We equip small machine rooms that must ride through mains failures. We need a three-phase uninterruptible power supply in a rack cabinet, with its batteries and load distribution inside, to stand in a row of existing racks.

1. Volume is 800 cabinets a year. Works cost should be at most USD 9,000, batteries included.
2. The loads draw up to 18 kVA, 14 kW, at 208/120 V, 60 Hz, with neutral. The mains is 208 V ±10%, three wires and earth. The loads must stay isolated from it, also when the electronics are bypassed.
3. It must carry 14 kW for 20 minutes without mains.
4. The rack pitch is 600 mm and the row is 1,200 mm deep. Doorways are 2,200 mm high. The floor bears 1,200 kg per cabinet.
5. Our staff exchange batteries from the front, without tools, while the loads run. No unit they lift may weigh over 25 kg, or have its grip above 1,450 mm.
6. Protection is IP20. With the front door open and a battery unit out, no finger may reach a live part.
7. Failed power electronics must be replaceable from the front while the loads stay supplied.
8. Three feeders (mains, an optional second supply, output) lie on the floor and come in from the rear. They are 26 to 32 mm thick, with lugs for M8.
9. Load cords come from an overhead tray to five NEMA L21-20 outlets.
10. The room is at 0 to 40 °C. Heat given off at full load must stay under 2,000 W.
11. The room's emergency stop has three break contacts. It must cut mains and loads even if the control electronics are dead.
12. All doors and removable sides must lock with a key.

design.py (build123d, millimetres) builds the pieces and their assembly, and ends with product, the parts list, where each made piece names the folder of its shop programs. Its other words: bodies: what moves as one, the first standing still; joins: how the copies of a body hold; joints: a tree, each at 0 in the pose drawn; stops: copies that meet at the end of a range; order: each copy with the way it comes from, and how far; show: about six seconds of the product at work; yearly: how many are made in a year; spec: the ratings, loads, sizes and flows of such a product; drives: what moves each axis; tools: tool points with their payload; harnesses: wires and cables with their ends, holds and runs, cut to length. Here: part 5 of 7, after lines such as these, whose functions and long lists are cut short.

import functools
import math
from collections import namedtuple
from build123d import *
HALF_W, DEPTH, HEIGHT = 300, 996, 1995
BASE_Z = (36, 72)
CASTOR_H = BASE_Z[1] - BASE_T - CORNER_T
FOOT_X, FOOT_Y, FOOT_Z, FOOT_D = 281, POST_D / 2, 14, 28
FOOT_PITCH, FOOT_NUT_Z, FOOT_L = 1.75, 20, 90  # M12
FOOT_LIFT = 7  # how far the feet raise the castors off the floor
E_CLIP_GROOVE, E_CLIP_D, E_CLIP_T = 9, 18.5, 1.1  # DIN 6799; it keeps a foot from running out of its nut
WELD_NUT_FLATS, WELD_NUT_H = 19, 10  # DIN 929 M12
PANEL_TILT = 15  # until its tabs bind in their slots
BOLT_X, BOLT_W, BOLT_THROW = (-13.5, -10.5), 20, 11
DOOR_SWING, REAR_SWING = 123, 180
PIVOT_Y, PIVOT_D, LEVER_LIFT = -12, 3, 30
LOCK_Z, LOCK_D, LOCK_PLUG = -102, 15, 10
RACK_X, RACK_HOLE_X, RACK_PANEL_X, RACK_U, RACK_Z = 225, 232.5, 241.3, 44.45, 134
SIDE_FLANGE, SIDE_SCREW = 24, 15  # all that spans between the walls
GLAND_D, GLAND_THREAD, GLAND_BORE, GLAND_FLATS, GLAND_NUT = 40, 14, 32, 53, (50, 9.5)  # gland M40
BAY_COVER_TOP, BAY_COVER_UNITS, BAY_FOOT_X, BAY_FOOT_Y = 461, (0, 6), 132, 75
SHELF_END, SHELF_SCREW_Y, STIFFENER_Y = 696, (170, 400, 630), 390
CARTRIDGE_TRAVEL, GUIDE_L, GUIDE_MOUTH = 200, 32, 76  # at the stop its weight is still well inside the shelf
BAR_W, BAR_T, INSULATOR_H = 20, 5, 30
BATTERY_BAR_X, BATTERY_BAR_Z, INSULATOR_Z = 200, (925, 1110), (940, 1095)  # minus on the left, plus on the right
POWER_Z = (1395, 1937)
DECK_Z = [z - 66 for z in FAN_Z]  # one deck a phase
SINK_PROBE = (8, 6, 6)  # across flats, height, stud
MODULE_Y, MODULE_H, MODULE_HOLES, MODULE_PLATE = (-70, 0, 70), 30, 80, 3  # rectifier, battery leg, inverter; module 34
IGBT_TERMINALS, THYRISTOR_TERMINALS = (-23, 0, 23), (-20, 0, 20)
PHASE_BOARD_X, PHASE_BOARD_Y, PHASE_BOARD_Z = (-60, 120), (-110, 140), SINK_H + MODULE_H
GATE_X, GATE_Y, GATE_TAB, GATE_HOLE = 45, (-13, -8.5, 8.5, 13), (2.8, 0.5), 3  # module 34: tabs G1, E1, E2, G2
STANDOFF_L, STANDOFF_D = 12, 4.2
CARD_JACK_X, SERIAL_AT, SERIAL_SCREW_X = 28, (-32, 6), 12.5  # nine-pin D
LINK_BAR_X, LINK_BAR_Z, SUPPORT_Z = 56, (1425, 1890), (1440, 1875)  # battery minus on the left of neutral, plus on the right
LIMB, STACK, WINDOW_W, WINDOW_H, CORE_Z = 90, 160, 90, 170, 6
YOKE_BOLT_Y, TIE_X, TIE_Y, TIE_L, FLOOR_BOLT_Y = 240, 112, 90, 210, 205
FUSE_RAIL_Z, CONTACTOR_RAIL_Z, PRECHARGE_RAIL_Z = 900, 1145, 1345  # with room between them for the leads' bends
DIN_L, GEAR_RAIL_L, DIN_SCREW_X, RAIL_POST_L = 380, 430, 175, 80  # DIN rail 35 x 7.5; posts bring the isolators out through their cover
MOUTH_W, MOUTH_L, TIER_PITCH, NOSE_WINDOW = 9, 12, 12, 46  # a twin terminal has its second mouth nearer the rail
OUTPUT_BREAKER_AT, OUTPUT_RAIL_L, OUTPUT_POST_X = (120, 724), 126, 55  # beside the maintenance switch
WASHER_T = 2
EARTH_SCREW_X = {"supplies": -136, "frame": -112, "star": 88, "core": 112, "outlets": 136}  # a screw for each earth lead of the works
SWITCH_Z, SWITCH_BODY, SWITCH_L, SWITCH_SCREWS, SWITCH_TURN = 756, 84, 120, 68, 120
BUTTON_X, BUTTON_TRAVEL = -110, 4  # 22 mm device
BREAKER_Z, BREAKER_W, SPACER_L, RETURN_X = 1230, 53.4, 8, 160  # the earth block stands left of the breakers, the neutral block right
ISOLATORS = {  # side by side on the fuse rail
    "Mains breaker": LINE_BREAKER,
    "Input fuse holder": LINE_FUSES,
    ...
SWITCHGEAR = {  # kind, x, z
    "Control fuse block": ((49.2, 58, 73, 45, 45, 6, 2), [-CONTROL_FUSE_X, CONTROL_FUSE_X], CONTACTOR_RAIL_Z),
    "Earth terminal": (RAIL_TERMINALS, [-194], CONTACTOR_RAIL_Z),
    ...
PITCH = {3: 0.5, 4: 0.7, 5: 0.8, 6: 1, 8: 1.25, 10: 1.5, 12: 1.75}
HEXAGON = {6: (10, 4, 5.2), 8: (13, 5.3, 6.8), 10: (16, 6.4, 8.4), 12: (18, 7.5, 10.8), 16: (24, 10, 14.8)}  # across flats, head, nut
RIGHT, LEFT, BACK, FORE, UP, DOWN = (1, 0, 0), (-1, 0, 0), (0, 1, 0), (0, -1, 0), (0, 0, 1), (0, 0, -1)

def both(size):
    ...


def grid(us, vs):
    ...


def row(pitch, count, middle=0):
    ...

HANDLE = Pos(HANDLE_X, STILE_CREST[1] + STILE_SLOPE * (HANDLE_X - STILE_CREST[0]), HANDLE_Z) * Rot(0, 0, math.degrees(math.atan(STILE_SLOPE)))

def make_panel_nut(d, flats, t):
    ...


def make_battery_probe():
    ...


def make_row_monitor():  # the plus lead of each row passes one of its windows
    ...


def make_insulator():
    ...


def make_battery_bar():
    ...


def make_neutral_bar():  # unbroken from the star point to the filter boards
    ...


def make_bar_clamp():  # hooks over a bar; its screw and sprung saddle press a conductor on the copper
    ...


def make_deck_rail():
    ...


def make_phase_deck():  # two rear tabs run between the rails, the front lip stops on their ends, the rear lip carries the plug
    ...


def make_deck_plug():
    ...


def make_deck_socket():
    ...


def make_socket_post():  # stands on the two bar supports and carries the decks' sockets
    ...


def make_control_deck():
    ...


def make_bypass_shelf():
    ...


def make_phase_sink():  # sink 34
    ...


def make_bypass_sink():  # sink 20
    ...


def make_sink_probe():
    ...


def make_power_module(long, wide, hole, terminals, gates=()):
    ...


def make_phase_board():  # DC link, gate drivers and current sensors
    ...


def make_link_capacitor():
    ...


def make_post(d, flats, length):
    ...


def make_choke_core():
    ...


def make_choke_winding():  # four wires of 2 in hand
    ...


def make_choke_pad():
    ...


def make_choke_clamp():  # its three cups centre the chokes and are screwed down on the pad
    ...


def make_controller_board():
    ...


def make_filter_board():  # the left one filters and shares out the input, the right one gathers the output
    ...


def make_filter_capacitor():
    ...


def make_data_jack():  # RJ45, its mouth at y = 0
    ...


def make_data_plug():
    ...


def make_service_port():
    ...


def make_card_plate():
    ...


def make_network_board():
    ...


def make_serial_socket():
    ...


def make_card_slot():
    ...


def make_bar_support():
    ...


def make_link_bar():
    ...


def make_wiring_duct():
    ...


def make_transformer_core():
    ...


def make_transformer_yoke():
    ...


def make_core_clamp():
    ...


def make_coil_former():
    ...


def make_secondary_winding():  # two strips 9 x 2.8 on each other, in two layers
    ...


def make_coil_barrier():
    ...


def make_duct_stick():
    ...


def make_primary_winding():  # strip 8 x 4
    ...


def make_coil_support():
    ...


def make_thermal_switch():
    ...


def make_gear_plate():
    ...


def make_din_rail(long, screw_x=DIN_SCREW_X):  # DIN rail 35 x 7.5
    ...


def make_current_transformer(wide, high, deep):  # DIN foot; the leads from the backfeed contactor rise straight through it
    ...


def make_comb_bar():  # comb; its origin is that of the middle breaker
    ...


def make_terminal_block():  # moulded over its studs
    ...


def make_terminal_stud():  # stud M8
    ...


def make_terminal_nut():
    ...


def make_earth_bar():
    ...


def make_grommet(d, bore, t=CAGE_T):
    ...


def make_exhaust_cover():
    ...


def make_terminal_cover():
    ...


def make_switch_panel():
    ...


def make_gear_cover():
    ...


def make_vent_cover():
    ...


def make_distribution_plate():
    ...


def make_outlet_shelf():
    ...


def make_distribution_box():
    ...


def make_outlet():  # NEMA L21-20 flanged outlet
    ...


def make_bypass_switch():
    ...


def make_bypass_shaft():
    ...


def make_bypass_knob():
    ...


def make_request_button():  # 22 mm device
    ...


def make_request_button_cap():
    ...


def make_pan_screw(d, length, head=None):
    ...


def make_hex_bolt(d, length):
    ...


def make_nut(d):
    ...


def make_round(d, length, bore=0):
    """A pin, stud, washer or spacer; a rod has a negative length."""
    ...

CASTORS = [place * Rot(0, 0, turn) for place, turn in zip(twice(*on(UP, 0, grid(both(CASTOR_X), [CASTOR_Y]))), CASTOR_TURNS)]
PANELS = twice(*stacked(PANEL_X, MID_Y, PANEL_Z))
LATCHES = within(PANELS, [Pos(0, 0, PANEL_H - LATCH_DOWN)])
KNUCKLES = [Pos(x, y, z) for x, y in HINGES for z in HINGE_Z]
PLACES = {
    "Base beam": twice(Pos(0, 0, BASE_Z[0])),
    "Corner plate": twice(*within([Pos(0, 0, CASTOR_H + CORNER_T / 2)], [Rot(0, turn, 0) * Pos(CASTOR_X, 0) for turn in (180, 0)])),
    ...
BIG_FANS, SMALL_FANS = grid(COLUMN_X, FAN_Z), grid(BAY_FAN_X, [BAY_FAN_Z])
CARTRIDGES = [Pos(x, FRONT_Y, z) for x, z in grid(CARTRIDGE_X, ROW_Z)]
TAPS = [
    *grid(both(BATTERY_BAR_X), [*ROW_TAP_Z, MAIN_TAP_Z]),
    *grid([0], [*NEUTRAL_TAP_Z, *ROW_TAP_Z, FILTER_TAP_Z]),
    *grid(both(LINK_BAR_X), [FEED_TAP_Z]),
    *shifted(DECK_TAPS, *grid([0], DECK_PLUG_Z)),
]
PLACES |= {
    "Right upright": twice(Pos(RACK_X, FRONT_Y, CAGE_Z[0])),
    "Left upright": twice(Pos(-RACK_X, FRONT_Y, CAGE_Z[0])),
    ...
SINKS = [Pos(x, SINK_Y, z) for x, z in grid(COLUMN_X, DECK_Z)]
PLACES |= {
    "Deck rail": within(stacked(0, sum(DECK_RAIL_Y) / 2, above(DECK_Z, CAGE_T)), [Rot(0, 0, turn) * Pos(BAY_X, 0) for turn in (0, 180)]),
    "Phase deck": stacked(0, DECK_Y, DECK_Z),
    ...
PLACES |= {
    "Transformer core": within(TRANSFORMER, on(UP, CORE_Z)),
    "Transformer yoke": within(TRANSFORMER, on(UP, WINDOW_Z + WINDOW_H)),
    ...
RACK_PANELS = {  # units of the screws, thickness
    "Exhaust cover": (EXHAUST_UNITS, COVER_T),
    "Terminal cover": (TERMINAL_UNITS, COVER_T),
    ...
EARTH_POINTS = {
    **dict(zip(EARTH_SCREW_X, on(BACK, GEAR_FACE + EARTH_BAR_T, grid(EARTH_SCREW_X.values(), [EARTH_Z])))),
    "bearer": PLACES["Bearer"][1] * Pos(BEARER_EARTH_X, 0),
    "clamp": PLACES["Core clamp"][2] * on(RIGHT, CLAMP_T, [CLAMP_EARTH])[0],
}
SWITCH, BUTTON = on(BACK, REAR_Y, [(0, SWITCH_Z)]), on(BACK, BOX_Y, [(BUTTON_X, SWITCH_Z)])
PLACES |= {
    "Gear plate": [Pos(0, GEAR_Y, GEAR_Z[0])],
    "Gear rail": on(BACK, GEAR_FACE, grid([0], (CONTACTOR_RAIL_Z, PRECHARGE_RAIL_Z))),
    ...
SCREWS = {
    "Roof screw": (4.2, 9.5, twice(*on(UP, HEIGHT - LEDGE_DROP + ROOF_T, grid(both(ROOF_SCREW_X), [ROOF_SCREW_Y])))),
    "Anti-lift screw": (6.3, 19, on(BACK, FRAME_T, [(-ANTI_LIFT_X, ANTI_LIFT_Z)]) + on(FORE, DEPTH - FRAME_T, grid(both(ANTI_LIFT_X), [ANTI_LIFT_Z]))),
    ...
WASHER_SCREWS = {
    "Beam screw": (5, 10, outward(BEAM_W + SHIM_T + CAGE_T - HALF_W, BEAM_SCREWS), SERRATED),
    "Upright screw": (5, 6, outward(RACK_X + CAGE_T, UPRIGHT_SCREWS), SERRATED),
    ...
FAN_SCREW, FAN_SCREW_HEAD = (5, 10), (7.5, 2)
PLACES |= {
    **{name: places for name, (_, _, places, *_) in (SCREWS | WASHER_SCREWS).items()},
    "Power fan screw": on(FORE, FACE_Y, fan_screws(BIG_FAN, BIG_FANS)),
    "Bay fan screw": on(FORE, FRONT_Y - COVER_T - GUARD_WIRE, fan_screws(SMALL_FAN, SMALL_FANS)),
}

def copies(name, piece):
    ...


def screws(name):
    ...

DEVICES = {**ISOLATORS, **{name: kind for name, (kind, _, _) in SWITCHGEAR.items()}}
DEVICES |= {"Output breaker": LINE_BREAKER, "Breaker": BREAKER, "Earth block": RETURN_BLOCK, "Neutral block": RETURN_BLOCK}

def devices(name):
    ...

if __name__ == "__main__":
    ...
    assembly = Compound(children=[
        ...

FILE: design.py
        *copies("Battery probe", make_battery_probe()),  # Battery probe
        *copies("Insulator", make_insulator()),  # Insulator
        *copies("Row monitor", make_row_monitor()),  # Row monitor
        *copies("Battery bar", make_battery_bar()),  # Battery bar
        *copies("Neutral bar", make_neutral_bar()),  # Neutral bar
        *copies("Bar clamp", make_bar_clamp()),  # Bar clamp
        *copies("Deck rail", make_deck_rail()),  # Deck rail
        *copies("Phase deck", make_phase_deck()),  # Phase deck
        *copies("Deck plug", make_deck_plug()),  # Deck plug
        *copies("Deck socket", make_deck_socket()),  # Deck socket
        *copies("Socket post", make_socket_post()),  # Socket post
        *copies("Phase sink", make_phase_sink()),  # Phase sink
        *copies("Transistor module", make_power_module(94, 34, 6.4, IGBT_TERMINALS, GATE_Y)),  # Transistor module
        *copies("Phase board", make_phase_board()),  # Phase board
        *copies("Link capacitor", make_link_capacitor()),  # Link capacitor
        *copies("Board post", make_post(4, 8, PHASE_BOARD_Z)),  # Board post
        *copies("Choke pad", make_choke_pad()),  # Choke pad
        *copies("Choke core", make_choke_core()),  # Choke core
        *copies("Choke winding", make_choke_winding()),  # Choke winding
        *copies("Choke clamp", make_choke_clamp()),  # Choke clamp
        *copies("Bypass shelf", make_bypass_shelf()),  # Bypass shelf
        *copies("Shelf grommet", make_grommet(50, 42)),  # Shelf grommet
        *copies("Bypass sink", make_bypass_sink()),  # Bypass sink
        *copies("Sink probe", make_sink_probe()),  # Sink probe
        *copies("Thyristor module", make_power_module(93, 20, 6.3, THYRISTOR_TERMINALS)),  # Thyristor module
        *copies("Bar support", make_bar_support()),  # Bar support
        *copies("Link bar", make_link_bar()),  # Link bar
        *copies("Wiring duct", make_wiring_duct()),  # Wiring duct
        *copies("Control deck", make_control_deck()),  # Control deck
        *copies("Standoff", make_round(STANDOFF_D, STANDOFF_L, 3)),  # Standoff
        *copies("Controller board", make_controller_board()),  # Controller board
        *copies("Filter board", make_filter_board()),  # Filter board
        *copies("Filter capacitor", make_filter_capacitor()),  # Filter capacitor
        *copies("Signal jack", make_data_jack()),  # Signal jack
        *copies("Signal plug", make_data_plug()),  # Signal plug
        *copies("Service port", make_service_port()),  # Service port
        *copies("Card slot", make_card_slot()),  # Card slot
        *copies("Card plate", make_card_plate()),  # Card plate
        *copies("Network board", make_network_board()),  # Network board
        *copies("Network jack", make_data_jack()),  # Network jack
        *copies("Serial socket", make_serial_socket()),  # Serial socket
        *copies("Transformer core", make_transformer_core()),  # Transformer core
        *copies("Transformer yoke", make_transformer_yoke()),  # Transformer yoke
        *copies("Core clamp", make_core_clamp()),  # Core clamp
        *copies("Coil support", make_coil_support()),  # Coil support
        *copies("Coil former", make_coil_former()),  # Coil former
        *copies("Secondary winding", make_secondary_winding()),  # Secondary winding
        *copies("Coil barrier", make_coil_barrier()),  # Coil barrier
        *copies("Duct stick", make_duct_stick()),  # Duct stick
        *copies("Primary winding", make_primary_winding()),  # Primary winding
        *copies("Thermal switch", make_thermal_switch()),  # Thermal switch
        *copies("Yoke bolt", make_hex_bolt(12, 200)),  # Yoke bolt
        *copies("Yoke nut", make_nut(12)),  # Yoke nut
        *copies("Tie rod", make_round(10, -TIE_L)),  # Tie rod
        *copies("Upper tie nut", make_nut(10)),  # Upper tie nut
        *copies("Lower tie nut", make_nut(10)),  # Lower tie nut
        *copies("Floor bolt", make_hex_bolt(10, 25)),  # Floor bolt
        *copies("Floor nut", make_nut(10)),  # Floor nut
        *copies("Gear plate", make_gear_plate()),  # Gear plate
        *copies("Gear rail", make_din_rail(GEAR_RAIL_L)),  # Gear rail
        *copies("Rail post", make_post(5, 10, RAIL_POST_L)),  # Rail post
        *copies("Fuse rail", make_din_rail(GEAR_RAIL_L)),  # Fuse rail
        *copies("Output rail", make_din_rail(OUTPUT_RAIL_L, OUTPUT_POST_X)),  # Output rail
        *devices("Output breaker"),  # Output breaker
        *devices("Mains breaker"),  # Mains breaker
        *devices("Input fuse holder"),  # Input fuse holder
        *devices("Bypass fuse holder"),  # Bypass fuse holder
        *devices("Battery fuse holder"),  # Battery fuse holder
        *devices("Start button"),  # Start button
        *devices("Power-off terminal"),  # Power-off terminal
        *devices("Mains supply"),  # Mains supply
        *devices("Contactor"),  # Contactor
        *devices("Battery contactor"),  # Battery contactor
        *devices("Battery supply"),  # Battery supply
        *devices("Precharge contactor"),  # Precharge contactor
        *devices("Battery precharge contactor"),  # Battery precharge contactor
        *devices("Precharge resistor"),  # Precharge resistor
        *devices("Bypass supply"),  # Bypass supply
        *devices("Control fuse block"),  # Control fuse block
        *devices("Earth terminal"),  # Earth terminal
        *copies("Current transformer", make_current_transformer(*DEVICES["Current transformer"])),  # Current transformer
        *copies("Terminal block", make_terminal_block()),  # Terminal block
        *copies("Terminal stud", make_terminal_stud()),  # Terminal stud
        *copies("Terminal nut", make_terminal_nut()),  # Terminal nut
        *copies("Earth stud", make_round(8, 25)),  # Earth stud
        *copies("Earth bar", make_earth_bar()),  # Earth bar
        *copies("Exhaust cover", make_exhaust_cover()),  # Exhaust cover
        *copies("Terminal cover", make_terminal_cover()),  # Terminal cover
        *copies("Switch panel", make_switch_panel()),  # Switch panel
        *copies("Gear cover", make_gear_cover()),  # Gear cover
        *copies("Distribution plate", make_distribution_plate()),  # Distribution plate
        *copies("Vent cover", make_vent_cover()),  # Vent cover
        *copies("Bypass switch", make_bypass_switch()),  # Bypass switch
        *copies("Bypass shaft", make_bypass_shaft()),  # Bypass shaft
        *copies("Bypass knob", make_bypass_knob()),  # Bypass knob
        *copies("Request button", make_request_button()),  # Request button
        *copies("Request button cap", make_request_button_cap()),  # Request button cap
        *copies("Request button nut", make_panel_nut(22, 28, 6)),  # Request button nut
        *copies("Distribution box", make_distribution_box()),  # Distribution box
        *copies("Outlet shelf", make_outlet_shelf()),  # Outlet shelf
        *copies("Rail spacer", make_round(10, SPACER_L, 5.3)),  # Rail spacer
        *copies("Breaker rail", make_din_rail(DIN_L)),  # Breaker rail
        *devices("Breaker"),  # Breaker
        *devices("Earth block"),  # Earth block
        *devices("Neutral block"),  # Neutral block
        *copies("Comb bar", make_comb_bar()),  # Comb bar
        *copies("Outlet", make_outlet()),  # Outlet
        *screws("Roof screw"),  # Roof screw
        *screws("Anti-lift screw"),  # Anti-lift screw
        *screws("Housing screw"),  # Housing screw
        *screws("Cam screw"),  # Cam screw
        *screws("Display screw"),  # Display screw
        *screws("Pod screw"),  # Pod screw
        *screws("Wall screw"),  # Wall screw
        *screws("Support screw"),  # Support screw
        *screws("Upright screw"),  # Upright screw
        *screws("Face bar screw"),  # Face bar screw
        *screws("Beam screw"),  # Beam screw
        *screws("Bay cover screw"),  # Bay cover screw
        *screws("Bay foot screw"),  # Bay foot screw
        *screws("Clip screw"),  # Clip screw
        *screws("Strip screw"),  # Strip screw
        *screws("Faceplate screw"),  # Faceplate screw
        *screws("Lid screw"),  # Lid screw
        *screws("Probe screw"),  # Probe screw
        *screws("Insulator screw"),  # Insulator screw
        *screws("Battery bar screw"),  # Battery bar screw
        *screws("Link bar screw"),  # Link bar screw
        *screws("Monitor screw"),  # Monitor screw
        *screws("Duct screw"),  # Duct screw
        *screws("Socket post screw"),  # Socket post screw
        *screws("Deck screw"),  # Deck screw
        *screws("Sink screw"),  # Sink screw
        *screws("Transistor screw"),  # Transistor screw
        *screws("Phase board screw"),  # Phase board screw
        *screws("Post screw"),  # Post screw
        *screws("Choke screw"),  # Choke screw
        *screws("Bypass sink screw"),  # Bypass sink screw
        *screws("Thyristor screw"),  # Thyristor screw
        *screws("Control board screw"),  # Control board screw
        *screws("Card slot screw"),  # Card slot screw
        *screws("Serial screw"),  # Serial screw
        *screws("Card screw"),  # Card screw
        *screws("Gear rail screw"),  # Gear rail screw
        *screws("Terminal block screw"),  # Terminal block screw
        *screws("Earth screw"),  # Earth screw
        *screws("Rack screw"),  # Rack screw
        *screws("Switch screw"),  # Switch screw
        *screws("Breaker rail screw"),  # Breaker rail screw
        *screws("Box screw"),  # Box screw
        *screws("Outlet screw"),  # Outlet screw
        *copies("Power fan screw", make_pan_screw(*FAN_SCREW, FAN_SCREW_HEAD)),  # Power fan screw
        *copies("Bay fan screw", make_pan_screw(*FAN_SCREW, FAN_SCREW_HEAD)),  # Bay fan screw
    ])


# Pieces

GREY, BLACK, ZINC, TIN, GREEN = "#4a4a4e paint", "#1c1b20 paint", "zinc steel", "tin", "#1f6b3a plastic"
RESIN, DARK, PALE = "#a3382c plastic", "black plastic", "#d8d8d4 plastic"
CASTOR = "stem castor 50 x 44, M16 x 28, 350 kg"
SLAM_LATCH = "snap-in sprung slide latch 48 x 76 with key lock"
HANDLE_LOCK = "lock cylinder 15 x 21 with tongue, for a swing handle"
CAM_LOCK = "quarter-turn key lock 19 x 25 with a screwed cam of 40"
FAN_120 = "axial fan 120 x 38 with brushless hub motor and tachometer lead, 24 V 6.7 W, 2800 rpm, 185 m3/h"
FAN_80 = "axial fan 80 x 25 with brushless hub motor, 24 V 2.4 W, 3000 rpm, 64 m3/h"
CAM_SWITCH = "rotary cam switch 80 A 690 V, three positions, make before break, with detents"
PUSH_BUTTON = "push button 22 mm, spring return, 1 NO, 24 V"
WELD_TAB = "angled weld tab 6.3 x 0.8 for a push-on terminal"
RELEASE = "line-fed emergency-stop release, which trips when its isolated loop opens and not on loss of the line"


def made(material, finish, *names, **more):
    return {name: {"folder": name.lower().replace(" ", "_"), "material": material, "finish": finish, **more} for name in names}


def standard(code, *names):
    return {name: {"bought": code} for name in names}


def bought(name, sold_as, material, finish, grams, *threads, **more):
    return {name: {"bought": sold_as, "material": material, "finish": finish, "grams": grams, **({"threads": list(threads)} if threads else {}), **more}}


def thread(male, d, pitch, start, end):
    return {"male": male, "d": d, "pitch": pitch, "from": list(start), "to": list(end)}


def axial(male, d, pitch, start, end, x=0, y=0):
    return thread(male, d, pitch, (x, y, start), (x, y, end))


PIECES = {
    **made("mild steel S235", GREY, "Base beam", "Corner plate", "Bearer", "Post cap", "Hinge bracket", "Hinge lug", "Keeper"),
    **made("steel DC01", GREY, "Right post", "Left post", "Sill", "Middle beam", "Top beam", "Head beam", "Rear strut", "Roof", "Side panel", "Panel stiffener"),
    **made("steel DC01", GREY, "Lock stile", "Hinge stile", "Door rail", "Right rear door", "Left rear door"),
    **made("steel DC01", BLACK, "Door mesh", "Door brace", "Right upright", "Left upright", "Bay cover", "Distribution box", "Outlet shelf", *RACK_PANELS),
    **made("steel DC01", "#34333a paint", "Cartridge front", "Card plate"),
    **made("mild steel S235", ZINC, "Cartridge grip", set=True),
    **made("mild steel S235", ZINC, "Latch cam", "Face bar", "Core clamp"),
    **made("galvanised steel DX51D", ZINC, "Left bay wall", "Right bay wall", "Floor plate", "Battery shelf", "Shelf stiffener", "Backplane", "Gear plate", "Bypass shelf"),
    **made("galvanised steel DX51D", ZINC, "Chassis plate", "Lower chassis plate", "Front rail", "Rail strip", "Faceplate", "Deck rail", "Phase deck", "Control deck", "Socket post"),
    **made("galvanised steel DX51D", ZINC, "Cartridge tray", "Cartridge lid"),  # bare, so that the shelf earths them
    **made("free-cutting steel 11SMnPb30", ZINC, "Handle spindle"),
    **made("zinc", GREY, "Handle housing", "Handle lever"),
    **made("aluminium 6063-T6", "aluminium", "Phase sink", "Bypass sink"),
    **made("copper ETP", TIN, "Battery bar", "Neutral bar", "Link bar", "Earth bar"),
    **made("brass C360", TIN, "Terminal stud"),
    **made("brass C360", "silver", "Plug pin"),
    **made("phosphor bronze", "silver", "Socket contact", flexible=True),
    **made("electrical steel M400-50A", "steel", "Transformer core", "Transformer yoke"),
    **made("copper winding", "copper", "Primary winding", "Secondary winding", "Choke winding"),
    **made("insulation winding", "#d9cfa8 plastic", "Coil former", "Coil barrier"),
    **made("GPO-3 laminate", RESIN, "Coil support", "Duct stick", "Bar support"),
    **made("PBT-GF30 V0", DARK, "Choke clamp"),
    **made("vulcanised fibre", RESIN, "Choke pad"),
    **made("polyester film", PALE, "Cartridge liner"),
    **made("BMC", RESIN, "Terminal block"),
    **made("ABS V0", "#585860 plastic", "Display pod"),
    **made("ABS V0", "#62626a plastic", "Display fascia"),
    **made("ABS V0", DARK, "Badge"),
    **made("PC V0", DARK, "Cartridge plug", "Battery socket"),
    **made("PC V0", "clear", "Light pipe"),
    **made("silicone", "#6c6c74 plastic", "Keypad"),
    **made("FR4", GREEN, "Display board", "Cartridge board", "Phase board", "Controller board", "Filter board", "Network board"),
    **bought("Castor stem", CASTOR, "steel", ZINC, 160, axial(True, 16, 2, 0, 28)),
    **bought("Castor fork", CASTOR, "steel", ZINC, 170),
    **bought("Castor wheel", CASTOR, "PA6", DARK, 110),
    **bought("Levelling foot", "captive levelling foot M12 x 70 with a clip groove, base 28", "steel", "blackened steel", 140, axial(True, 12, FOOT_PITCH, FOOT_NUT_Z, FOOT_L)),
    **bought("Foot nut", "hexagon weld nut DIN 929 M12", "steel", "steel", 14, axial(False, 12, FOOT_PITCH, 0, WELD_NUT_H)),
    **bought("Side latch", SLAM_LATCH, "PA6", "#4a4a4e plastic", 35, inside=DARK),
    **bought("Side latch slider", SLAM_LATCH, "PA6", "#4a4a4e plastic", 15),
    **bought("Side latch lock", SLAM_LATCH, "zinc", "chrome", 6),
    **bought("Pod standoff", "self-clinching standoff 3.6 clear x 25, steel", "steel", ZINC, 2.6),
    **bought("Handle lock", HANDLE_LOCK, "zinc", "chrome", 12),
    **bought("Handle lock plug", HANDLE_LOCK, "zinc", "chrome", 8),
    **bought("Cam lock", CAM_LOCK, "zinc", "chrome", 24.8, axial(True, 19, 1, 0, -25)),
    **bought("Cam lock plug", CAM_LOCK, "zinc", "chrome", 18),
    **bought("Cam lock tongue", CAM_LOCK, "steel", ZINC, 13),
    **bought("Cam lock nut", "panel nut M19 x 1", "steel", ZINC, 3.2, axial(False, 19, 1, 0, 3)),
    **bought("LCD", "backlit character display 20 x 4, board 98 x 60, 5 V 0.4 W", "FR4", "#a9dfe0 plastic", 67),
    **bought("Power fan", FAN_120, "PA6", DARK, 179.8),
    **bought("Power fan rotor", FAN_120, "PA6", DARK, 124),
    **bought("Power fan guard", "wire finger guard for a 120 fan", "steel", "chrome", 35),
    **bought("Bay fan", FAN_80, "PA6", DARK, 43.5),
    **bought("Bay fan rotor", FAN_80, "PA6", DARK, 30),
    **bought("Bay fan guard", "wire finger guard for an 80 fan", "steel", "chrome", 16),
    **{name: entry for name in ("Power fan screw", "Bay fan screw") for entry in bought(name, "thread-forming fan screw 5 x 10", "steel", ZINC, 1.9, axial(True, 5, -1.8, 0, -10)).values()},
    **bought("Entry grommet", "push-in rubber grommet, hole 40, bore 32, sheet 2", "rubber", "black rubber", 6.9, flexible=True),
    **bought("Shelf grommet", "push-in rubber grommet, hole 50, bore 42, sheet 2", "rubber", "black rubber", 9.1, flexible=True),
    **bought("Signal grommet", "push-in rubber grommet, hole 20, bore 13, sheet 2", "rubber", "black rubber", 2.5, flexible=True),
    **bought("Brush strip", "self-adhesive brush strip 300 long, nylon bristles 58", "PA6", DARK, 55),
    **bought("Cable gland", "cable gland M40 x 1.5 with dome nut, cable 22 to 32 mm, nylon", "PA6", PALE, 80, axial(True, GLAND_D, 1.5, 0, -GLAND_THREAD)),
    **bought("Gland nut", "gland locknut M40 x 1.5, nylon", "PA6", PALE, 10.4, axial(False, GLAND_D, 1.5, 0, GLAND_NUT[1])),
    **bought("Beam shim", "slotted packing shim 20 x 20 x 2 for M5, galvanised", "steel", ZINC, 5.2),
    **bought("Panel earth tab", WELD_TAB, "steel", "steel", 0.7),

    **bought("Door earth tab", WELD_TAB, "steel", "steel", 0.7),
    **bought("Frame earth tab", "twin weld tab 6.3 x 0.8 for two push-on terminals", "steel", "steel", 1.3),
    **bought("Pod bush", "long snap bush, hole 12.7, bore 10.5, 26 long, sheet 1.5, nylon", "PA6", DARK, 1.4),
    **bought("Cable clip", "nylon loop clip for a cable of 7, hole 5.2", "PA6", "white plastic", 0.7),
    **bought("Battery block", "sealed lead-acid battery 12 V 7.2 Ah, 151 x 65 x 94, tabs 6.35", "ABS", "#2b2b2e plastic", 2500),
    **bought("Cartridge fuse", "fuse 10x38, 32 A 500 V DC, with solder tags", "ceramic", PALE, 9),
    **bought("Battery probe", "NTC thermistor 10 k in an M5 ring lug", "copper", TIN, 3),
    **bought("Row monitor", "battery string monitor, five Hall windows 50 A DC, RS-485, 5 V 0.5 W, with screened lead", "PA6", DARK, 90),
    **bought("Bar clamp", "busbar conductor clamp for a bar 20 x 5, 4 to 35 mm2, with sprung saddle and hexagon screw", "steel", ZINC, 24),
    **bought("Wiring duct", "slotted wiring duct 60 x 30 with closing fingers, 480 long", "PVC", PALE, 150),
    **bought("Deck plug", "blind-mate drawer plug 8-pole 50 A 600 V, finger-proof, crimp contacts 6 mm2, snaps into a panel of 2", "PA6", DARK, 60),
    **bought("Deck socket", "blind-mate drawer socket 8-pole 50 A 600 V, finger-proof, crimp contacts 6 mm2, floats 2 on sprung wings in a panel of 2", "PA6", DARK, 65),
    **bought("Sink probe", "insulated NTC thermistor 10 k in a hexagon stud M4 x 6, with lead", "aluminium", "aluminium", 1.5, axial(True, 4, PITCH[4], 0, -SINK_PROBE[2])),
    **bought("Insulator", "standoff insulator 24 x 30 with two M6 inserts", "BMC", RESIN, 33.4, axial(False, 6, 1, 0, 10.5), axial(False, 6, 1, INSULATOR_H, INSULATOR_H - 10.5)),
    **bought("Transistor module", "IGBT half-bridge module with gate tabs 2.8 x 0.5, base 94 x 34, 1200 V 100 A", "PA6", PALE, 145, *(axial(False, 5, 0.8, MODULE_H, MODULE_H - 11, x) for x in IGBT_TERMINALS)),
    **bought("Thyristor module", "dual thyristor module 20 mm with terminal screws, link strap and gate tabs 2.8, 1200 V 106 A", "PA6", PALE, 95),
    **bought("Link capacitor", "snap-in electrolytic capacitor 3300 uF 250 V, 40 x 80, with insulating end disc", "aluminium", "#1d2a55 plastic", 130),
    **bought("Board post", "male-female hexagon standoff M4 x 100 + 6, 8 across flats, nylon", "PA6", PALE, 7, axial(True, 4, 0.7, 0, -6), axial(False, 4, 0.7, PHASE_BOARD_Z, PHASE_BOARD_Z - 10)),
    **bought("Choke core", "coated powder ring core 78 x 49 x 32", "ferrite", DARK, 520),
    **bought("Filter capacitor", "film capacitor 20 uF 250 V AC, box 58 x 35 x 45", "PP", "#2f5fa8 plastic", 100),
    **bought("Signal jack", "RJ45 board jack, shielded", "PA6", ZINC, 4),
    **bought("Network jack", "RJ45 board jack with magnetics, shielded", "PA6", ZINC, 4),
    **bought("Signal plug", "RJ45 plug with latch and boot", "PC", "white plastic", 4),
    **bought("Service port", "USB board socket on a riser", "PA6", ZINC, 8),
    **bought("Serial socket", "nine-pin D board socket, right-angled", "PA6", "#2f7fb8 plastic", 12, *(thread(False, 3, 0.5, (x, 0, 0), (x, 6, 0)) for x in both(SERIAL_SCREW_X))),
    **bought("Card slot", "card edge connector with screw feet, for a board of 1.6", "PA6", DARK, 40),
    **bought("Thermal switch", "bimetal winding protector 160 C, 250 V 2.5 A, opens", "PA6", PALE, 3),
    **bought("Gear rail", "DIN rail 35 x 7.5, 430 long", "steel", ZINC, 158),
    **bought("Breaker rail", "DIN rail 35 x 7.5, 380 long", "steel", ZINC, 140),
    **bought("Fuse rail", "DIN rail 35 x 7.5, 430 long", "steel", ZINC, 158),
    **bought("Rail post", "male-female hexagon standoff M5 x 80 + 6, 10 across flats, steel", "steel", ZINC, 54, axial(True, 5, 0.8, 0, -6), axial(False, 5, 0.8, RAIL_POST_L, RAIL_POST_L - 10)),
    **bought("Output rail", "DIN rail 35 x 7.5, 126 long", "steel", ZINC, 46),
    **bought("Mains breaker", f"circuit breaker 3-pole D80 400 V 10 kA with twin terminals and {RELEASE}", "PA6", PALE, 700),
    **bought("Output breaker", f"circuit breaker 3-pole C80 400 V 10 kA with twin terminals and {RELEASE}", "PA6", PALE, 700),
    **bought("Control fuse block", "rail fuse terminal block 6-pole 630 V with twin terminals 4 mm2, and ceramic time-lag fuses 6.3x32, 0.5 to 6.3 A, 500 V AC and DC, 20 kA", "PA6", PALE, 160),
    **bought("Current transformer", "rail current transformer, three windows of 11, 100 A to 50 mA, with screened lead", "PA6", DARK, 260),
    **bought("Input fuse holder", "rail fuse disconnector 3-pole with fuses 22x58, 80 A 690 V, twin terminals and take-offs", "PA6", PALE, 620),
    **bought("Bypass fuse holder", "rail fuse disconnector 3-pole with semiconductor fuses 22x58 gR, 80 A 690 V, twin terminals and take-offs", "PA6", PALE, 620),
    **bought("Start button", "rail push button module, 1 NO, 440 V DC 0.5 A", "PA6", PALE, 70),
    **bought("Power-off terminal", "rail terminal 3 x 2-pole 2.5 mm2 with three wire links, for the room's emergency stop", "PA6", PALE, 40),
    **bought("Earth terminal", "rail earth terminal with bonding foot, three of four conductors each, 4 mm2", "PA6", GREEN, 55),
    **bought("Battery fuse holder", "rail fuse disconnector 2-pole with fuses 22x58, 80 A 500 V DC", "PA6", PALE, 410),
    **bought("Contactor", "contactor 3-pole 65 A, twin terminals, coil 24 V DC", "PA6", "#55585c plastic", 555),
    **bought("Battery contactor", "DC contactor 3-pole 65 A 220 V a pole, twin terminals, coil 24 V DC", "PA6", "#55585c plastic", 555),
    **bought("Precharge contactor", "contactor 3-pole 9 A, coil 24 V DC", "PA6", "#55585c plastic", 130),
    **bought("Battery precharge contactor", "DC contactor 3-pole 9 A 440 V, coil 24 V DC", "PA6", "#55585c plastic", 130),
    **bought("Precharge resistor", "rail resistor module 2 x 47 ohm, 50 W each, wirewound", "aluminium", "aluminium", 240),
    **bought("Mains supply", "rail power supply 24 V 5 A 120 W with decoupling diode", "aluminium", "aluminium", 432),
    **bought("Bypass supply", "rail power supply 24 V 5 A 120 W with decoupling diode", "aluminium", "aluminium", 432),
    **bought("Battery supply", "rail power supply 24 V 5 A 120 W with decoupling diode, input 254 to 780 V DC", "aluminium", "aluminium", 480),
    **bought("Breaker", "circuit breaker 3-pole C20 400 V, with terminals for both a comb and a wire", "PA6", PALE, 204),
    **bought("Comb bar", "insulated comb busbar 3-phase 16 mm2 80 A, 15 pins at 17.8", "PVC", PALE, 170),
    **bought("Earth block", "rail earth terminal block with bonding foot, 16 mm2 to 6 x 4 mm2", "PA6", GREEN, 90),
    **bought("Neutral block", "rail distribution terminal block 125 A, 35 mm2 to 6 x 4 mm2", "PA6", PALE, 90),
    **bought("Outlet", "flanged locking outlet NEMA L21-20, 20 A 120/208 V", "PA6", DARK, 110),
    **bought("Bypass switch", CAM_SWITCH, "PA6", "#55585c plastic", 950, *(axial(False, 5, 0.8, 0, -12, *hole) for hole in grid(row(SWITCH_SCREWS, 2), row(SWITCH_SCREWS, 2)))),
    **bought("Bypass shaft", CAM_SWITCH, "steel", ZINC, 18),
    **bought("Bypass knob", "bar knob 66 for a 6 square shaft", "PA6", DARK, 40),
    **bought("Request button", PUSH_BUTTON, "PA6", DARK, 30, axial(True, 22, 1, 0, -14)),
    **bought("Request button cap", PUSH_BUTTON, "PA6", "#d9b21e plastic", 3),
    **bought("Request button nut", "panel nut M22 x 1", "PA6", DARK, 2, axial(False, 22, 1, 0, 6)),
    **bought("Rail spacer", "aluminium round spacer M5 x 8, plain, outside 10", "aluminium", "aluminium", 1.2),
    **bought("Terminal nut", "hexagon nut M8 with captive conical spring washer", "steel", ZINC, 8.3, axial(False, 8, PITCH[8], WASHER_T, WASHER_T + HEXAGON[8][2])),
    **{
        name: bought(name, f"pan head screw M{d} x {length} with {kind}", "steel", ZINC, round(d * d * (length + 18) / 160, 1), axial(True, d, PITCH[d], 0, -length))[name]
        for name, (d, length, _, kind) in WASHER_SCREWS.items()
    },
    **standard("ISO2338 6x20", "Hinge pin"),
    **standard("ISO2338 3x20", "Lever pin"),
    **standard(f"DIN6799 {E_CLIP_GROOVE}", "Foot clip"),
    **standard("CLINCH M5", "Beam nut"),
    **standard("NYLON M6", "Hinge washer"),
    **standard("FOOT 10x3", "Buffer"),
    **standard("RIVET 4x4", "Rail rivet"),
    **standard("STANDOFF M3x12", "Standoff"),
    **standard("STUD M8x25", "Earth stud"),
    **standard("ISO4017 M12x200", "Yoke bolt"),
    **standard("ISO4017 M10x25", "Floor bolt"),
    **standard(f"ROD M10x{TIE_L}", "Tie rod"),
    **standard("ISO4032 M10", "Upper tie nut", "Lower tie nut", "Floor nut"),
    **standard("ISO4032 M12", "Yoke nut"),
    **standard("ISO4032 M16", "Castor nut"),
    **{name: {"bought": f"TAPPING {d}x{length}" if d % 1 else f"ISO7045 M{d}x{length}"} for name, (d, length, _) in SCREWS.items()},
}


def every(*names):
    return [f"{name}-{k + 1}" for name in names for k in range(len(PLACES[name]))]


def share(k, count, *names):
    """The copies that belong to the k-th of count like units."""
    return [copy for name in names for n, copy in enumerate(every(name)) if n * count // len(PLACES[name]) == k - 1]


def numbers(name):
    return range(1, len(PLACES[name]) + 1)


def joined(kind, base, *names):
    return [[copy, f"{base}-{k}", kind] for k in numbers(base) for copy in share(k, len(PLACES[base]), *names)]


SIDE_POSTS = {1: ("Right post-1", "Left post-2"), 2: ("Left post-1", "Right post-2")}
DOORS = {1: ("Left post-1", "Hinge stile-1"), 2: ("Left post-2", "Right rear door-1"), 3: ("Right post-2", "Left rear door-1")}
SIDE_BEAMS = [beam for k in SIDE_POSTS for beam in share(k, 2, "Sill", "Top beam")]
BARS = dict(zip((*both(BATTERY_BAR_X), *both(LINK_BAR_X), 0), every("Battery bar", "Link bar", "Neutral bar")))
BEAM_NUTS = {beam: share(k, len(SIDE_BEAMS), "Beam nut") for k, beam in enumerate(SIDE_BEAMS, 1)}
WALL_RAILS = {"Right bay wall-1": every("Deck rail")[::2], "Left bay wall-1": every("Deck rail")[1::2]}
JOINS = [
    *([nut, beam, "press"] for beam, nuts in BEAM_NUTS.items() for nut in nuts),
    *joined("weld", "Corner plate", "Foot nut"),
    *joined("snap", "Levelling foot", "Foot clip"),
    *joined("weld", "Base beam", "Corner plate", "Right post", "Left post"),
    *joined("weld", "Head beam", "Right post", "Left post"),
    *([beam, sill, "weld"] for beam in every("Base beam", "Bearer") for sill in every("Sill")),
    *([beam, post, "weld"] for k, posts in SIDE_POSTS.items() for post in posts for beam in share(k, 2, "Sill", "Middle beam", "Top beam")),
    *(["Rear strut-1", post, "weld"] for post in share(2, 2, "Right post", "Left post")),
    ["Keeper-1", "Right post-1", "weld"],
    *([cap, post, "weld"] for k in (1, 2) for cap, post in zip(share(k, 2, "Post cap"), share(k, 2, "Left post", "Right post"))),
    *joined("weld", "Side panel", "Panel stiffener", "Panel earth tab"),  # spot and projection welds
    *([tab, base, "weld"] for tab, base in zip(every("Door earth tab"), ("Door rail-1", "Right rear door-1", "Left rear door-1"))),
    *([tab, base, "weld"] for tab, base in zip(every("Frame earth tab"), (*every("Middle beam", "Base beam"), "Base beam-2"))),
    *([copy, base, "weld"] for k, bases in DOORS.items() for name, base in zip(("Hinge bracket", "Hinge lug"), bases) for copy in share(k, 3, name)),
    *joined("press", "Hinge bracket", "Hinge pin"),
    *([buffer, base, "glue"] for buffer, base in zip(every("Buffer"), ("Right post-1", "Right post-1", "Head beam-2"))),
    *([copy, stile, "weld"] for copy in every("Door mesh", "Door rail", "Door brace") for stile in every("Lock stile", "Hinge stile")),
    *joined("press", "Door brace", "Pod standoff"),
    *joined("snap", "Door brace", "Pod bush"),
    *joined("glue", "Door mesh", "Badge"),
    *joined("glue", "Roof", "Brush strip"),
    *joined("press", "Handle lever", "Lever pin", "Handle lock"),
    *joined("solder", "Display board", "LCD"),
    *joined("glue", "Display fascia", "Light pipe"),
    *joined("snap", "Side panel", "Side latch"),
    *joined("weld", "Battery shelf", "Shelf stiffener"),
    *joined("weld", "Cartridge tray", "Cartridge front"),
    *joined("stake", "Cartridge front", "Cartridge grip"),
    *joined("glue", "Cartridge tray", "Battery block"),
    *joined("glue", "Cartridge lid", "Cartridge liner"),
    *joined("snap", "Cartridge tray", "Cartridge plug"),
    *joined("press", "Cartridge plug", "Plug pin"),
    *joined("solder", "Cartridge board", "Plug pin", "Cartridge fuse"),
    *joined("snap", "Backplane", "Battery socket"),
    *joined("press", "Battery socket", "Socket contact"),
    *joined("solder", "Phase board", "Link capacitor"),
    *([rail, wall, "weld"] for wall, rails in WALL_RAILS.items() for rail in rails),  # spot welds, in a jig
    *joined("snap", "Phase deck", "Deck plug"),
    *joined("snap", "Socket post", "Deck socket"),
    *joined("press", "Control deck", "Standoff"),
    *joined("solder", "Filter board", "Filter capacitor"),
    *joined("solder", "Controller board", "Signal jack", "Service port"),
    *joined("press", "Signal jack", "Signal plug"),
    *joined("solder", "Network board", "Network jack", "Serial socket"),
    *joined("glue", "Coil former", "Secondary winding"),  # the impregnating resin bonds coils and cores
    *joined("glue", "Coil barrier", "Secondary winding", "Duct stick"),
    *joined("glue", "Primary winding", "Duct stick"),
    *joined("glue", "Choke core", "Choke winding"),
    *joined("glue", "Transformer core", "Transformer yoke"),
    ["Thermal switch-1", "Primary winding-2", "glue"],
    *([clamp, BARS[x], "clamp"] for clamp, (x, _) in zip(every("Bar clamp"), TAPS)),
    *joined("snap", "Fuse rail", *ISOLATORS),
    *joined("snap", "Output rail", "Output breaker"),
    *([device, f"Gear rail-{1 + (z == PRECHARGE_RAIL_Z)}", "snap"] for name, (_, _, z) in SWITCHGEAR.items() for device in every(name)),
    *joined("snap", "Breaker rail", "Breaker", "Earth block", "Neutral block"),
    *joined("clamp", "Comb bar", "Breaker"),
    *joined("weld", "Distribution plate", "Outlet shelf"),  # spot welds
    *([base, stud, kind] for stud, base, kind in joined("overmould", "Terminal block", "Terminal stud")),
    *joined("press", "Gear plate", "Earth stud"),
    *joined("press", "Bypass shaft", "Bypass knob"),
]

# What moves. Each joint has the name of the body that it moves.

BODIES, JOINTS, STOPS, DRIVES = {"frame": ["Base beam-1"]}, [], [], []


def spot(place, *point):
    return [round(c, 3) for c in (place * Pos(*point)).position]


def heading(place, way):
    return [round(c, 6) for c in (place * Pos(*way)).position - place.position]


def moves(name, members, kind, base, place, way, span=None, stops=None, **more):
    BODIES[name] = members
    JOINTS.append({"name": name, "type": kind, "on": base, "moves": name, "at": spot(place), "axis": heading(place, way), **({"range": list(span)} if span else {}), **more})
    STOPS.extend({"joint": name, "at": at, "between": pair} for at, pair in (stops or {}).items())


DOOR_LEAF = ("Lock stile", "Hinge stile", "Door mesh", "Door rail", "Door brace", "Pod standoff", "Pod bush", "Badge", "Handle housing", "Housing screw")
DISPLAY = ("Display pod", "Display fascia", "Keypad", "Light pipe", "Display board", "LCD", "Display screw", "Pod screw")
UNLOCKED = {"key": 90}
LIFTED = {"lever": LEVER_LIFT}
UNLATCHED = {**LIFTED, "handle": 90}
OPEN = {**UNLATCHED, "door": DOOR_SWING}
moves("door", every(*DOOR_LEAF, *DISPLAY) + share(1, 3, "Hinge lug", "Door earth tab"), "hinge", "frame", KNUCKLES[0], DOWN, (0, DOOR_SWING), {DOOR_SWING: ["Hinge stile-1", "Left post-1"]}, after=UNLATCHED, holds_by=every("Latch cam", "Keeper"))
moves("handle", every("Handle spindle", "Latch cam", "Cam screw"), "hinge", "door", HANDLE, BACK, (0, 90), dict.fromkeys((0, 90), every("Latch cam", "Handle housing")), after=LIFTED, holds_by="hand")
moves("lever", every("Handle lever", "Lever pin", "Handle lock"), "hinge", "handle", HANDLE * Pos(0, PIVOT_Y), LEFT, (0, LEVER_LIFT), {0: every("Handle lever", "Handle housing")}, after=UNLOCKED, holds_by="hand")
moves("key", every("Handle lock plug"), "hinge", "lever", HANDLE * Pos(0, 0, LOCK_Z), BACK, (0, 90), holds_by=every("Handle lock", "Handle lock plug"))
for k, side, way in ((1, "Right", -1), (2, "Left", 1)):
    door, lock, pair = f"{side.lower()} rear door", f"{side.lower()} rear lock", share(k, 2, "Cam lock", "Cam lock plug")
    leaf = every(f"{side} rear door") + share(k, 2, "Cam lock", "Cam lock nut") + share(k + 1, 3, "Hinge lug", "Door earth tab")
    moves(door, leaf, "hinge", "frame", KNUCKLES[2 * k], (0, 0, way), (0, REAR_SWING), {0: [leaf[0], "Buffer-3"]}, after={lock: 90}, holds_by=[f"Cam lock tongue-{k}", "Rear strut-1"])
    moves(lock, share(k, 2, "Cam lock plug", "Cam lock tongue"), "hinge", door, PLACES["Cam lock"][k - 1], (0, 0, way), (0, 90), holds_by=pair)
for k, (panel, latch) in enumerate(zip(PANELS, LATCHES), 1):
    below, over = share((k + 1) // 2, 2, *(("Sill", "Middle beam") if k % 2 else ("Middle beam", "Top beam")))
    moves(f"side panel {k}", share(k, 4, "Side panel", "Panel stiffener", "Panel earth tab", "Side latch", "Side latch lock"), "hinge", "frame", panel, BACK, (0, PANEL_TILT), {PANEL_TILT: [f"Side panel-{k}", below]}, after={f"side latch {k}": BOLT_THROW}, holds_by=[f"Side latch slider-{k}", over])
    moves(f"side latch {k}", [f"Side latch slider-{k}"], "slide", f"side panel {k}", latch, DOWN, (0, BOLT_THROW), holds_by=share(k, 4, "Side latch", "Side latch slider"))
FOOT_TURNS = [int(360 * mm / FOOT_PITCH) for mm in (FOOT_Z + FOOT_NUT_Z + WELD_NUT_H - CASTOR_H, FOOT_Z + FOOT_LIFT)]
for k, castor in enumerate(CASTORS, 1):
    moves(f"castor {k}", [f"Castor fork-{k}"], "hinge", "frame", castor * Pos(0, 0, CASTOR_H), UP)
    moves(f"wheel {k}", [f"Castor wheel-{k}"], "hinge", f"castor {k}", PLACES["Castor wheel"][k - 1], RIGHT)
    ends = dict(zip(FOOT_TURNS, (share(k, 4, "Levelling foot", "Foot nut"), [f"Foot clip-{k}", f"Base beam-{(k + 1) // 2}"])))
    moves(f"foot {k}", share(k, 4, "Levelling foot", "Foot clip"), "screw", "frame", PLACES["Levelling foot"][k - 1], DOWN, FOOT_TURNS, ends, pitch=FOOT_PITCH)
CARTRIDGE = ("Cartridge tray", "Cartridge front", "Cartridge grip", "Cartridge lid", "Cartridge liner", "Battery block", "Cartridge plug", "Plug pin", "Cartridge board", "Cartridge fuse", "Lid screw")
for k, place in enumerate(CARTRIDGES, 1):
    ends = dict.fromkeys((0, CARTRIDGE_TRAVEL), [f"Cartridge tray-{k}", f"Battery shelf-{(k + 3) // 4}"])
    moves(f"cartridge {k}", share(k, len(CARTRIDGES), *CARTRIDGE), "slide", "frame", place, FORE, (0, CARTRIDGE_TRAVEL), ends, after=OPEN, holds_by=[f"Plug pin-{2 * k}", f"Socket contact-{2 * k}"], lifts_off=True)
for name, torque, rpm in (("Power fan", 0.014, 2800), ("Bay fan", 0.004, 3000)):
    for k, place in enumerate(PLACES[name], 1):
        moves(f"{name.lower()} {k}", [f"{name} rotor-{k}"], "hinge", "frame", place, UP)
        DRIVES.append({"joint": f"{name.lower()} {k}", "by": [f"{name}-{k}", f"{name} rotor-{k}"], "rated": torque, "peak": 2 * torque, "speed": 6 * rpm})
moves("bypass switch", every("Bypass shaft", "Bypass knob"), "hinge", "frame", SWITCH[0], DOWN, (0, SWITCH_TURN), holds_by=every("Bypass switch", "Bypass shaft"))
moves("request button", every("Request button cap"), "slide", "frame", BUTTON[0], DOWN, (0, BUTTON_TRAVEL), holds_by=every("Request button", "Request button cap"))

# Order of assembly


def put(members, way=None, travel=40):
    return {"put": [members] if isinstance(members, str) else members, **({"from": list(way), "travel": travel} if way else {})}


def led(members, *path):
    """Put in along several straight moves, counted from its place outward."""
    return {**put(members), "path": [list(move) for move in path]}


def swung(step, place, way, angle):
    """The step ends with a turn into place."""
    return {**step, "turn": {"at": spot(place), "axis": heading(place, way), "angle": angle}}


def group(name, *steps):
    return {"group": name, "steps": list(steps)}


def driven(name, k=1, count=1, travel=25):
    """Screws, nuts and the like, each along its own axis."""
    ways = {}
    for copy, place in zip(every(name), PLACES[name]):
        if copy in share(k, count, name):
            ways.setdefault(tuple(heading(place, UP)), []).append(copy)
    screw = (SCREWS | WASHER_SCREWS).get(name)
    return [put(members, way, screw[1] + 4 if screw else travel) for way, members in ways.items()]


EARTH_SCREWS = dict(zip(EARTH_POINTS, every("Earth screw")))
SIDES, ENDS = {1: RIGHT, 2: LEFT}, {1: FORE, 2: BACK}
FRAME_STEPS = [
    *(
        group(beam.lower(), put(beam), *(led(nut, (10 * way[0], 0, 0), (0, end * way[0], 0)) for nut, end in zip(BEAM_NUTS[beam], both(120))))
        for k, way in SIDES.items()
        for beam in share(k, 2, "Sill", "Top beam")
    ),
    put("Base beam-1"),
    put("@sill-1", RIGHT, 60),
    put("Base beam-2", BACK, 200),
    put(every("Bearer"), LEFT, 60),
    put("@sill-2", LEFT, 60),
    put(every("Corner plate"), DOWN),
    put(every("Foot nut"), DOWN),
    *(put(share(k, 2, "Right post", "Left post"), way, 80) for k, way in ENDS.items()),
    *(put(beam, way, 60) for k, way in SIDES.items() for beam in (f"Middle beam-{k}", f"@top beam-{k}")),
    put(every("Head beam", "Post cap"), UP, 60),
    put("Rear strut-1", BACK, 60),
    put(["Keeper-1", *share(1, 3, "Hinge bracket")], FORE, 60),
    put(every("Hinge bracket")[2:], BACK),
    *driven("Frame earth tab", travel=50),
    put(every("Hinge pin"), UP),
    put(every("Hinge washer"), UP),
    put(every("Buffer")[:2], FORE),
    put("Buffer-3", BACK),
    *(put(share(k, 4, "Castor stem", "Castor fork", "Castor wheel"), DOWN, 80) for k in numbers("Castor stem")),
    *driven("Castor nut"),
    put(every("Levelling foot"), DOWN, 80),
    *(put(clip, heading(place, LEFT), 60) for clip, place in zip(every("Foot clip"), PLACES["Foot clip"])),
    put("Floor plate-1", UP, HEIGHT),
    put(EARTH_SCREWS["bearer"], UP),
    put(every("Cable gland"), UP),
    *driven("Gland nut"),
]
TRANSFORMER_STEPS = [
    *(
        group(
            f"coil {k}",
            put(f"Coil former-{k}"),
            *({"put": [f"{name}-{k}"], "in_place": "wound"} for name in ("Secondary winding", "Coil barrier")),
            put(share(k, 3, "Duct stick"), UP, WINDOW_H),
            {"put": [f"Primary winding-{k}"], "in_place": "wound"},
        )
        for k in numbers("Coil former")
    ),
    group(
        "transformer",
        put("Transformer core-1"),
        *(put(f"Core clamp-{k}", way) for k, way in SIDES.items()),
        put(share(1, 2, "Coil support"), UP, 200),
        *(put(f"@coil {k}", UP, 200) for k in numbers("Coil former")),
        put(share(2, 2, "Coil support"), UP),
        put("Transformer yoke-1", UP),
        *(put(f"Core clamp-{k + 2}", way, 60) for k, way in SIDES.items()),
        *driven("Yoke bolt", travel=220),
        *driven("Yoke nut", travel=50),
        put(every("Tie rod"), UP, 320),
        *(led(share(k, 2, name), (0, 0, lift), (60 * way[0], 0, 0)) for name, lift in (("Lower tie nut", -20), ("Upper tie nut", 20)) for k, way in SIDES.items()),
        put([EARTH_SCREWS["clamp"], "Thermal switch-1"], RIGHT),
    ),
    put("@transformer", UP, HEIGHT),
    *(led(share(k, 2, "Floor bolt"), (0, 0, 30), (60 * way[0], 0, 0)) for k, way in SIDES.items()),
    *driven("Floor nut"),
]


def deck_steps(k):
    def own(*names):
        return share(k, len(DECK_Z), *names)

    boards = (2 * k - 1, 2 * k)
    return [
        *(group(f"phase board {n}", put(f"Phase board-{n}"), put(share(n, len(SINKS), "Link capacitor"), DOWN)) for n in boards),
        group(
            f"phase deck {k}",
            put(own("Phase deck")),
            put(own("Phase sink", "Board post", "Choke pad"), UP),
            *driven("Sink screw", k, 3),
            put([f"Sink probe-{n}" for n in boards], UP),
            put(own("Transistor module"), UP),
            *driven("Transistor screw", k, 3),
            *(put(f"@{core.lower()}", UP, 120) for core in own("Choke core")),
            put(own("Choke clamp"), UP, 80),
            put(own("Choke screw"), UP, 80),
            *(put(f"@phase board {n}", UP, 120) for n in boards),
            *driven("Phase board screw", k, 3),
            *driven("Post screw", k, 3),
            put(own("Deck plug"), BACK),
        ),
    ]


SPANS = [*(f"shelf {k}" for k in numbers("Battery shelf")), "chassis 1", "control deck", "gear plate", "backplane", "bypass"]
TOP_SCREWS = [screw for screw, place in zip(every("Wall screw"), PLACES["Wall screw"]) if place.position.Z > POWER_Z[1]]
CAGE_STEPS = [
    *(group(f"shelf {k}", put(f"Battery shelf-{k}"), put(f"Shelf stiffener-{k}", DOWN)) for k in numbers("Battery shelf")),
    *(
        group(f"chassis {k}", put(plate), put(f"Front rail-{k}", FORE, 60), rivets, put(f"Rail strip-{k}", FORE), *driven("Strip screw", k, 2))
        for k, (plate, rivets) in enumerate(zip(every("Lower chassis plate", "Chassis plate"), driven("Rail rivet")), 1)
    ),
    *(group(core.lower(), put(core), {"put": [winding], "in_place": "wound"}) for core, winding in zip(every("Choke core"), every("Choke winding"))),
    *(step for k in numbers("Phase deck") for step in deck_steps(k)),
    group("controller", put("Controller board-1"), put(every("Signal jack", "Service port"), UP)),
    *(group(f"filter {k}", put(f"Filter board-{k}"), put(share(k, 2, "Filter capacitor"), UP)) for k in numbers("Filter board")),
    group(
        "control deck",
        put("Control deck-1"),
        put(every("Standoff"), DOWN),
        *(put(board, UP) for board in ("@controller", "@filter 1", "@filter 2", "Card slot-1")),
        *driven("Control board screw"),
        *driven("Card slot screw"),
    ),
    group("socket post", put("Socket post-1"), put(every("Deck socket"), FORE)),
    group(
        "backplane",
        put("Backplane-1"),
        put(every("Battery socket"), FORE),
        put(every("Battery probe", "Insulator"), BACK),
        *driven("Probe screw"),
        *driven("Insulator screw"),
        put(every("Battery bar", "Neutral bar"), BACK),
        *driven("Battery bar screw"),
        put(every("Bar support"), FORE),
        put(every("Link bar", "Wiring duct"), BACK),
        put("@socket post", BACK, 60),
        *driven("Socket post screw"),
        *driven("Link bar screw"),
        *driven("Duct screw"),
        led(every("Bar clamp"), (-BAR_W - 2, 0, 0), (0, 40, 0)),
        put("Row monitor-1", BACK, 60),
        *driven("Monitor screw"),
        put(every("Socket contact"), FORE),  # each lead is threaded from behind, crimped, and drawn back with its contact
    ),
    *(group(f"terminals {k}", put(f"Terminal block-{k}"), put(share(k, 3, "Terminal stud"), BACK)) for k in numbers("Terminal block")),
    group(
        "gear plate",
        put("Gear plate-1"),
        put(every("Earth stud"), FORE),
        put(["Entry grommet-1", *every("Earth bar", "Gear rail", "Rail post")], BACK),
        put(every("Fuse rail", "Output rail"), BACK),
        *driven("Gear rail screw"),
        *(put(f"@terminals {k}", BACK) for k in numbers("Terminal block")),
        *driven("Terminal block screw"),
        *driven("Terminal nut"),
        put([EARTH_SCREWS[lead] for lead in EARTH_SCREW_X], BACK),
        put(every(*ISOLATORS, *SWITCHGEAR, "Output breaker"), BACK),
    ),
    group("bypass", put("Bypass shelf-1"), put(every("Bypass sink", "Shelf grommet"), UP), *driven("Bypass sink screw"), put(every("Sink probe")[-1], UP), put(every("Thyristor module"), UP), *driven("Thyristor screw")),
    *(group(wall.lower(), put(wall), put(rails, way)) for (wall, rails), way in zip(WALL_RAILS.items(), (LEFT, RIGHT))),
    group(
        "cage",
        put("@left bay wall-1"),
        *(led(f"@{span}", (0, 0, SIDE_FLANGE), (2 * RACK_X, 0, 0)) for span in SPANS),
        put("@right bay wall-1", RIGHT),
        *({**step, "put": [screw for screw in step["put"] if screw not in TOP_SCREWS]} for step in driven("Wall screw")),
        *driven("Support screw"),
        put(every("Signal grommet")[:2], LEFT),  # the cage is wired now, while it is open at top and rear
        put("@chassis 2", UP, 60),
        *({**step, "put": [screw for screw in step["put"] if screw in TOP_SCREWS]} for step in driven("Wall screw")),
    ),
    put("@cage", UP, HEIGHT),  # without its uprights it has 40 to spare at each side
    put(every("Right upright", "Left upright"), UP, HEIGHT),
    *driven("Upright screw"),
    put(every("Beam shim"), UP),
    *driven("Beam screw"),
    put(every("Face bar"), FORE, 150),
    *driven("Face bar screw"),
    put("Signal grommet-3", FORE, 25),
    *(put(f"@phase deck {k}", FORE, SHELF_END + 40) for k in numbers("Phase deck")),
    *driven("Deck screw"),
]
FRONT_STEPS = [
    group(
        "faceplate",
        put("Faceplate-1"),
        put(every("Power fan guard"), BACK),
        *(put(share(k, len(BIG_FANS), "Power fan", "Power fan rotor"), BACK) for k in numbers("Power fan")),
        *driven("Power fan screw"),
    ),
    put("@faceplate", FORE, 200),
    *driven("Faceplate screw"),
    group("network card", put("Network board-1"), put(every("Network jack", "Serial socket"), UP), put("Card plate-1", FORE), *driven("Serial screw")),
    put("@network card", FORE, 260),
    *driven("Card screw"),
    put(every("Signal plug", "Cable clip"), FORE, 150),
    *driven("Clip screw"),
    group(
        "bay cover",
        put("Bay cover-1"),
        *(put(share(k, len(SMALL_FANS), "Bay fan", "Bay fan rotor"), BACK) for k in numbers("Bay fan")),
        put(every("Bay fan guard"), FORE),
        *driven("Bay fan screw"),
    ),
    swung(led("@bay cover", (0, 0, 25), (0, -200, 0)), Pos(0, BAY_FOOT_Y - 10, BASE_Z[1]), RIGHT, 8),
    *driven("Bay cover screw"),
    *driven("Bay foot screw"),
]

REAR_STEPS = [
    group(
        "switch panel",
        put("Switch panel-1"),
        put(every("Bypass switch", "Bypass shaft"), FORE),
        *driven("Switch screw"),
        put("Bypass knob-1", BACK),
        put(every("Request button", "Request button cap"), BACK, 60),
        *driven("Request button nut", travel=50),
    ),
    group(
        "distribution",
        put("Distribution plate-1"),
        put("Outlet shelf-1", BACK),
        put(["Entry grommet-2", *every("Rail spacer")], BACK),
        put("Breaker rail-1", BACK),
        *driven("Breaker rail screw"),
        *(put(device, BACK) for device in every("Breaker", "Earth block", "Neutral block")),
        led("Comb bar-1", (0, 0, -MOUTH_L - 2), (0, 80, 0)),
        put(every("Outlet"), UP, 60),
        *driven("Outlet screw"),
    ),
    led("Vent cover-1", (0, 15, 0), (0, 0, -30), (0, 150, 0)),
    *(put(panel, BACK, 250) for panel in ("@distribution", "@switch panel")),  # both are wired while the other covers are off
    put("Distribution box-1", BACK, 100),
    *driven("Box screw"),
    led("Exhaust cover-1", (0, 15, 0), (0, 0, 30), (0, 150, 0)),
    put("Terminal cover-1", BACK, 250),
    led("Gear cover-1", (0, 45, 0), (0, 0, -150), (0, 150, 0)),  # it comes off with all else in place
    *driven("Rack screw"),
    put("Roof-1", UP),
    *driven("Roof screw"),
    put("Brush strip-1", UP),
]
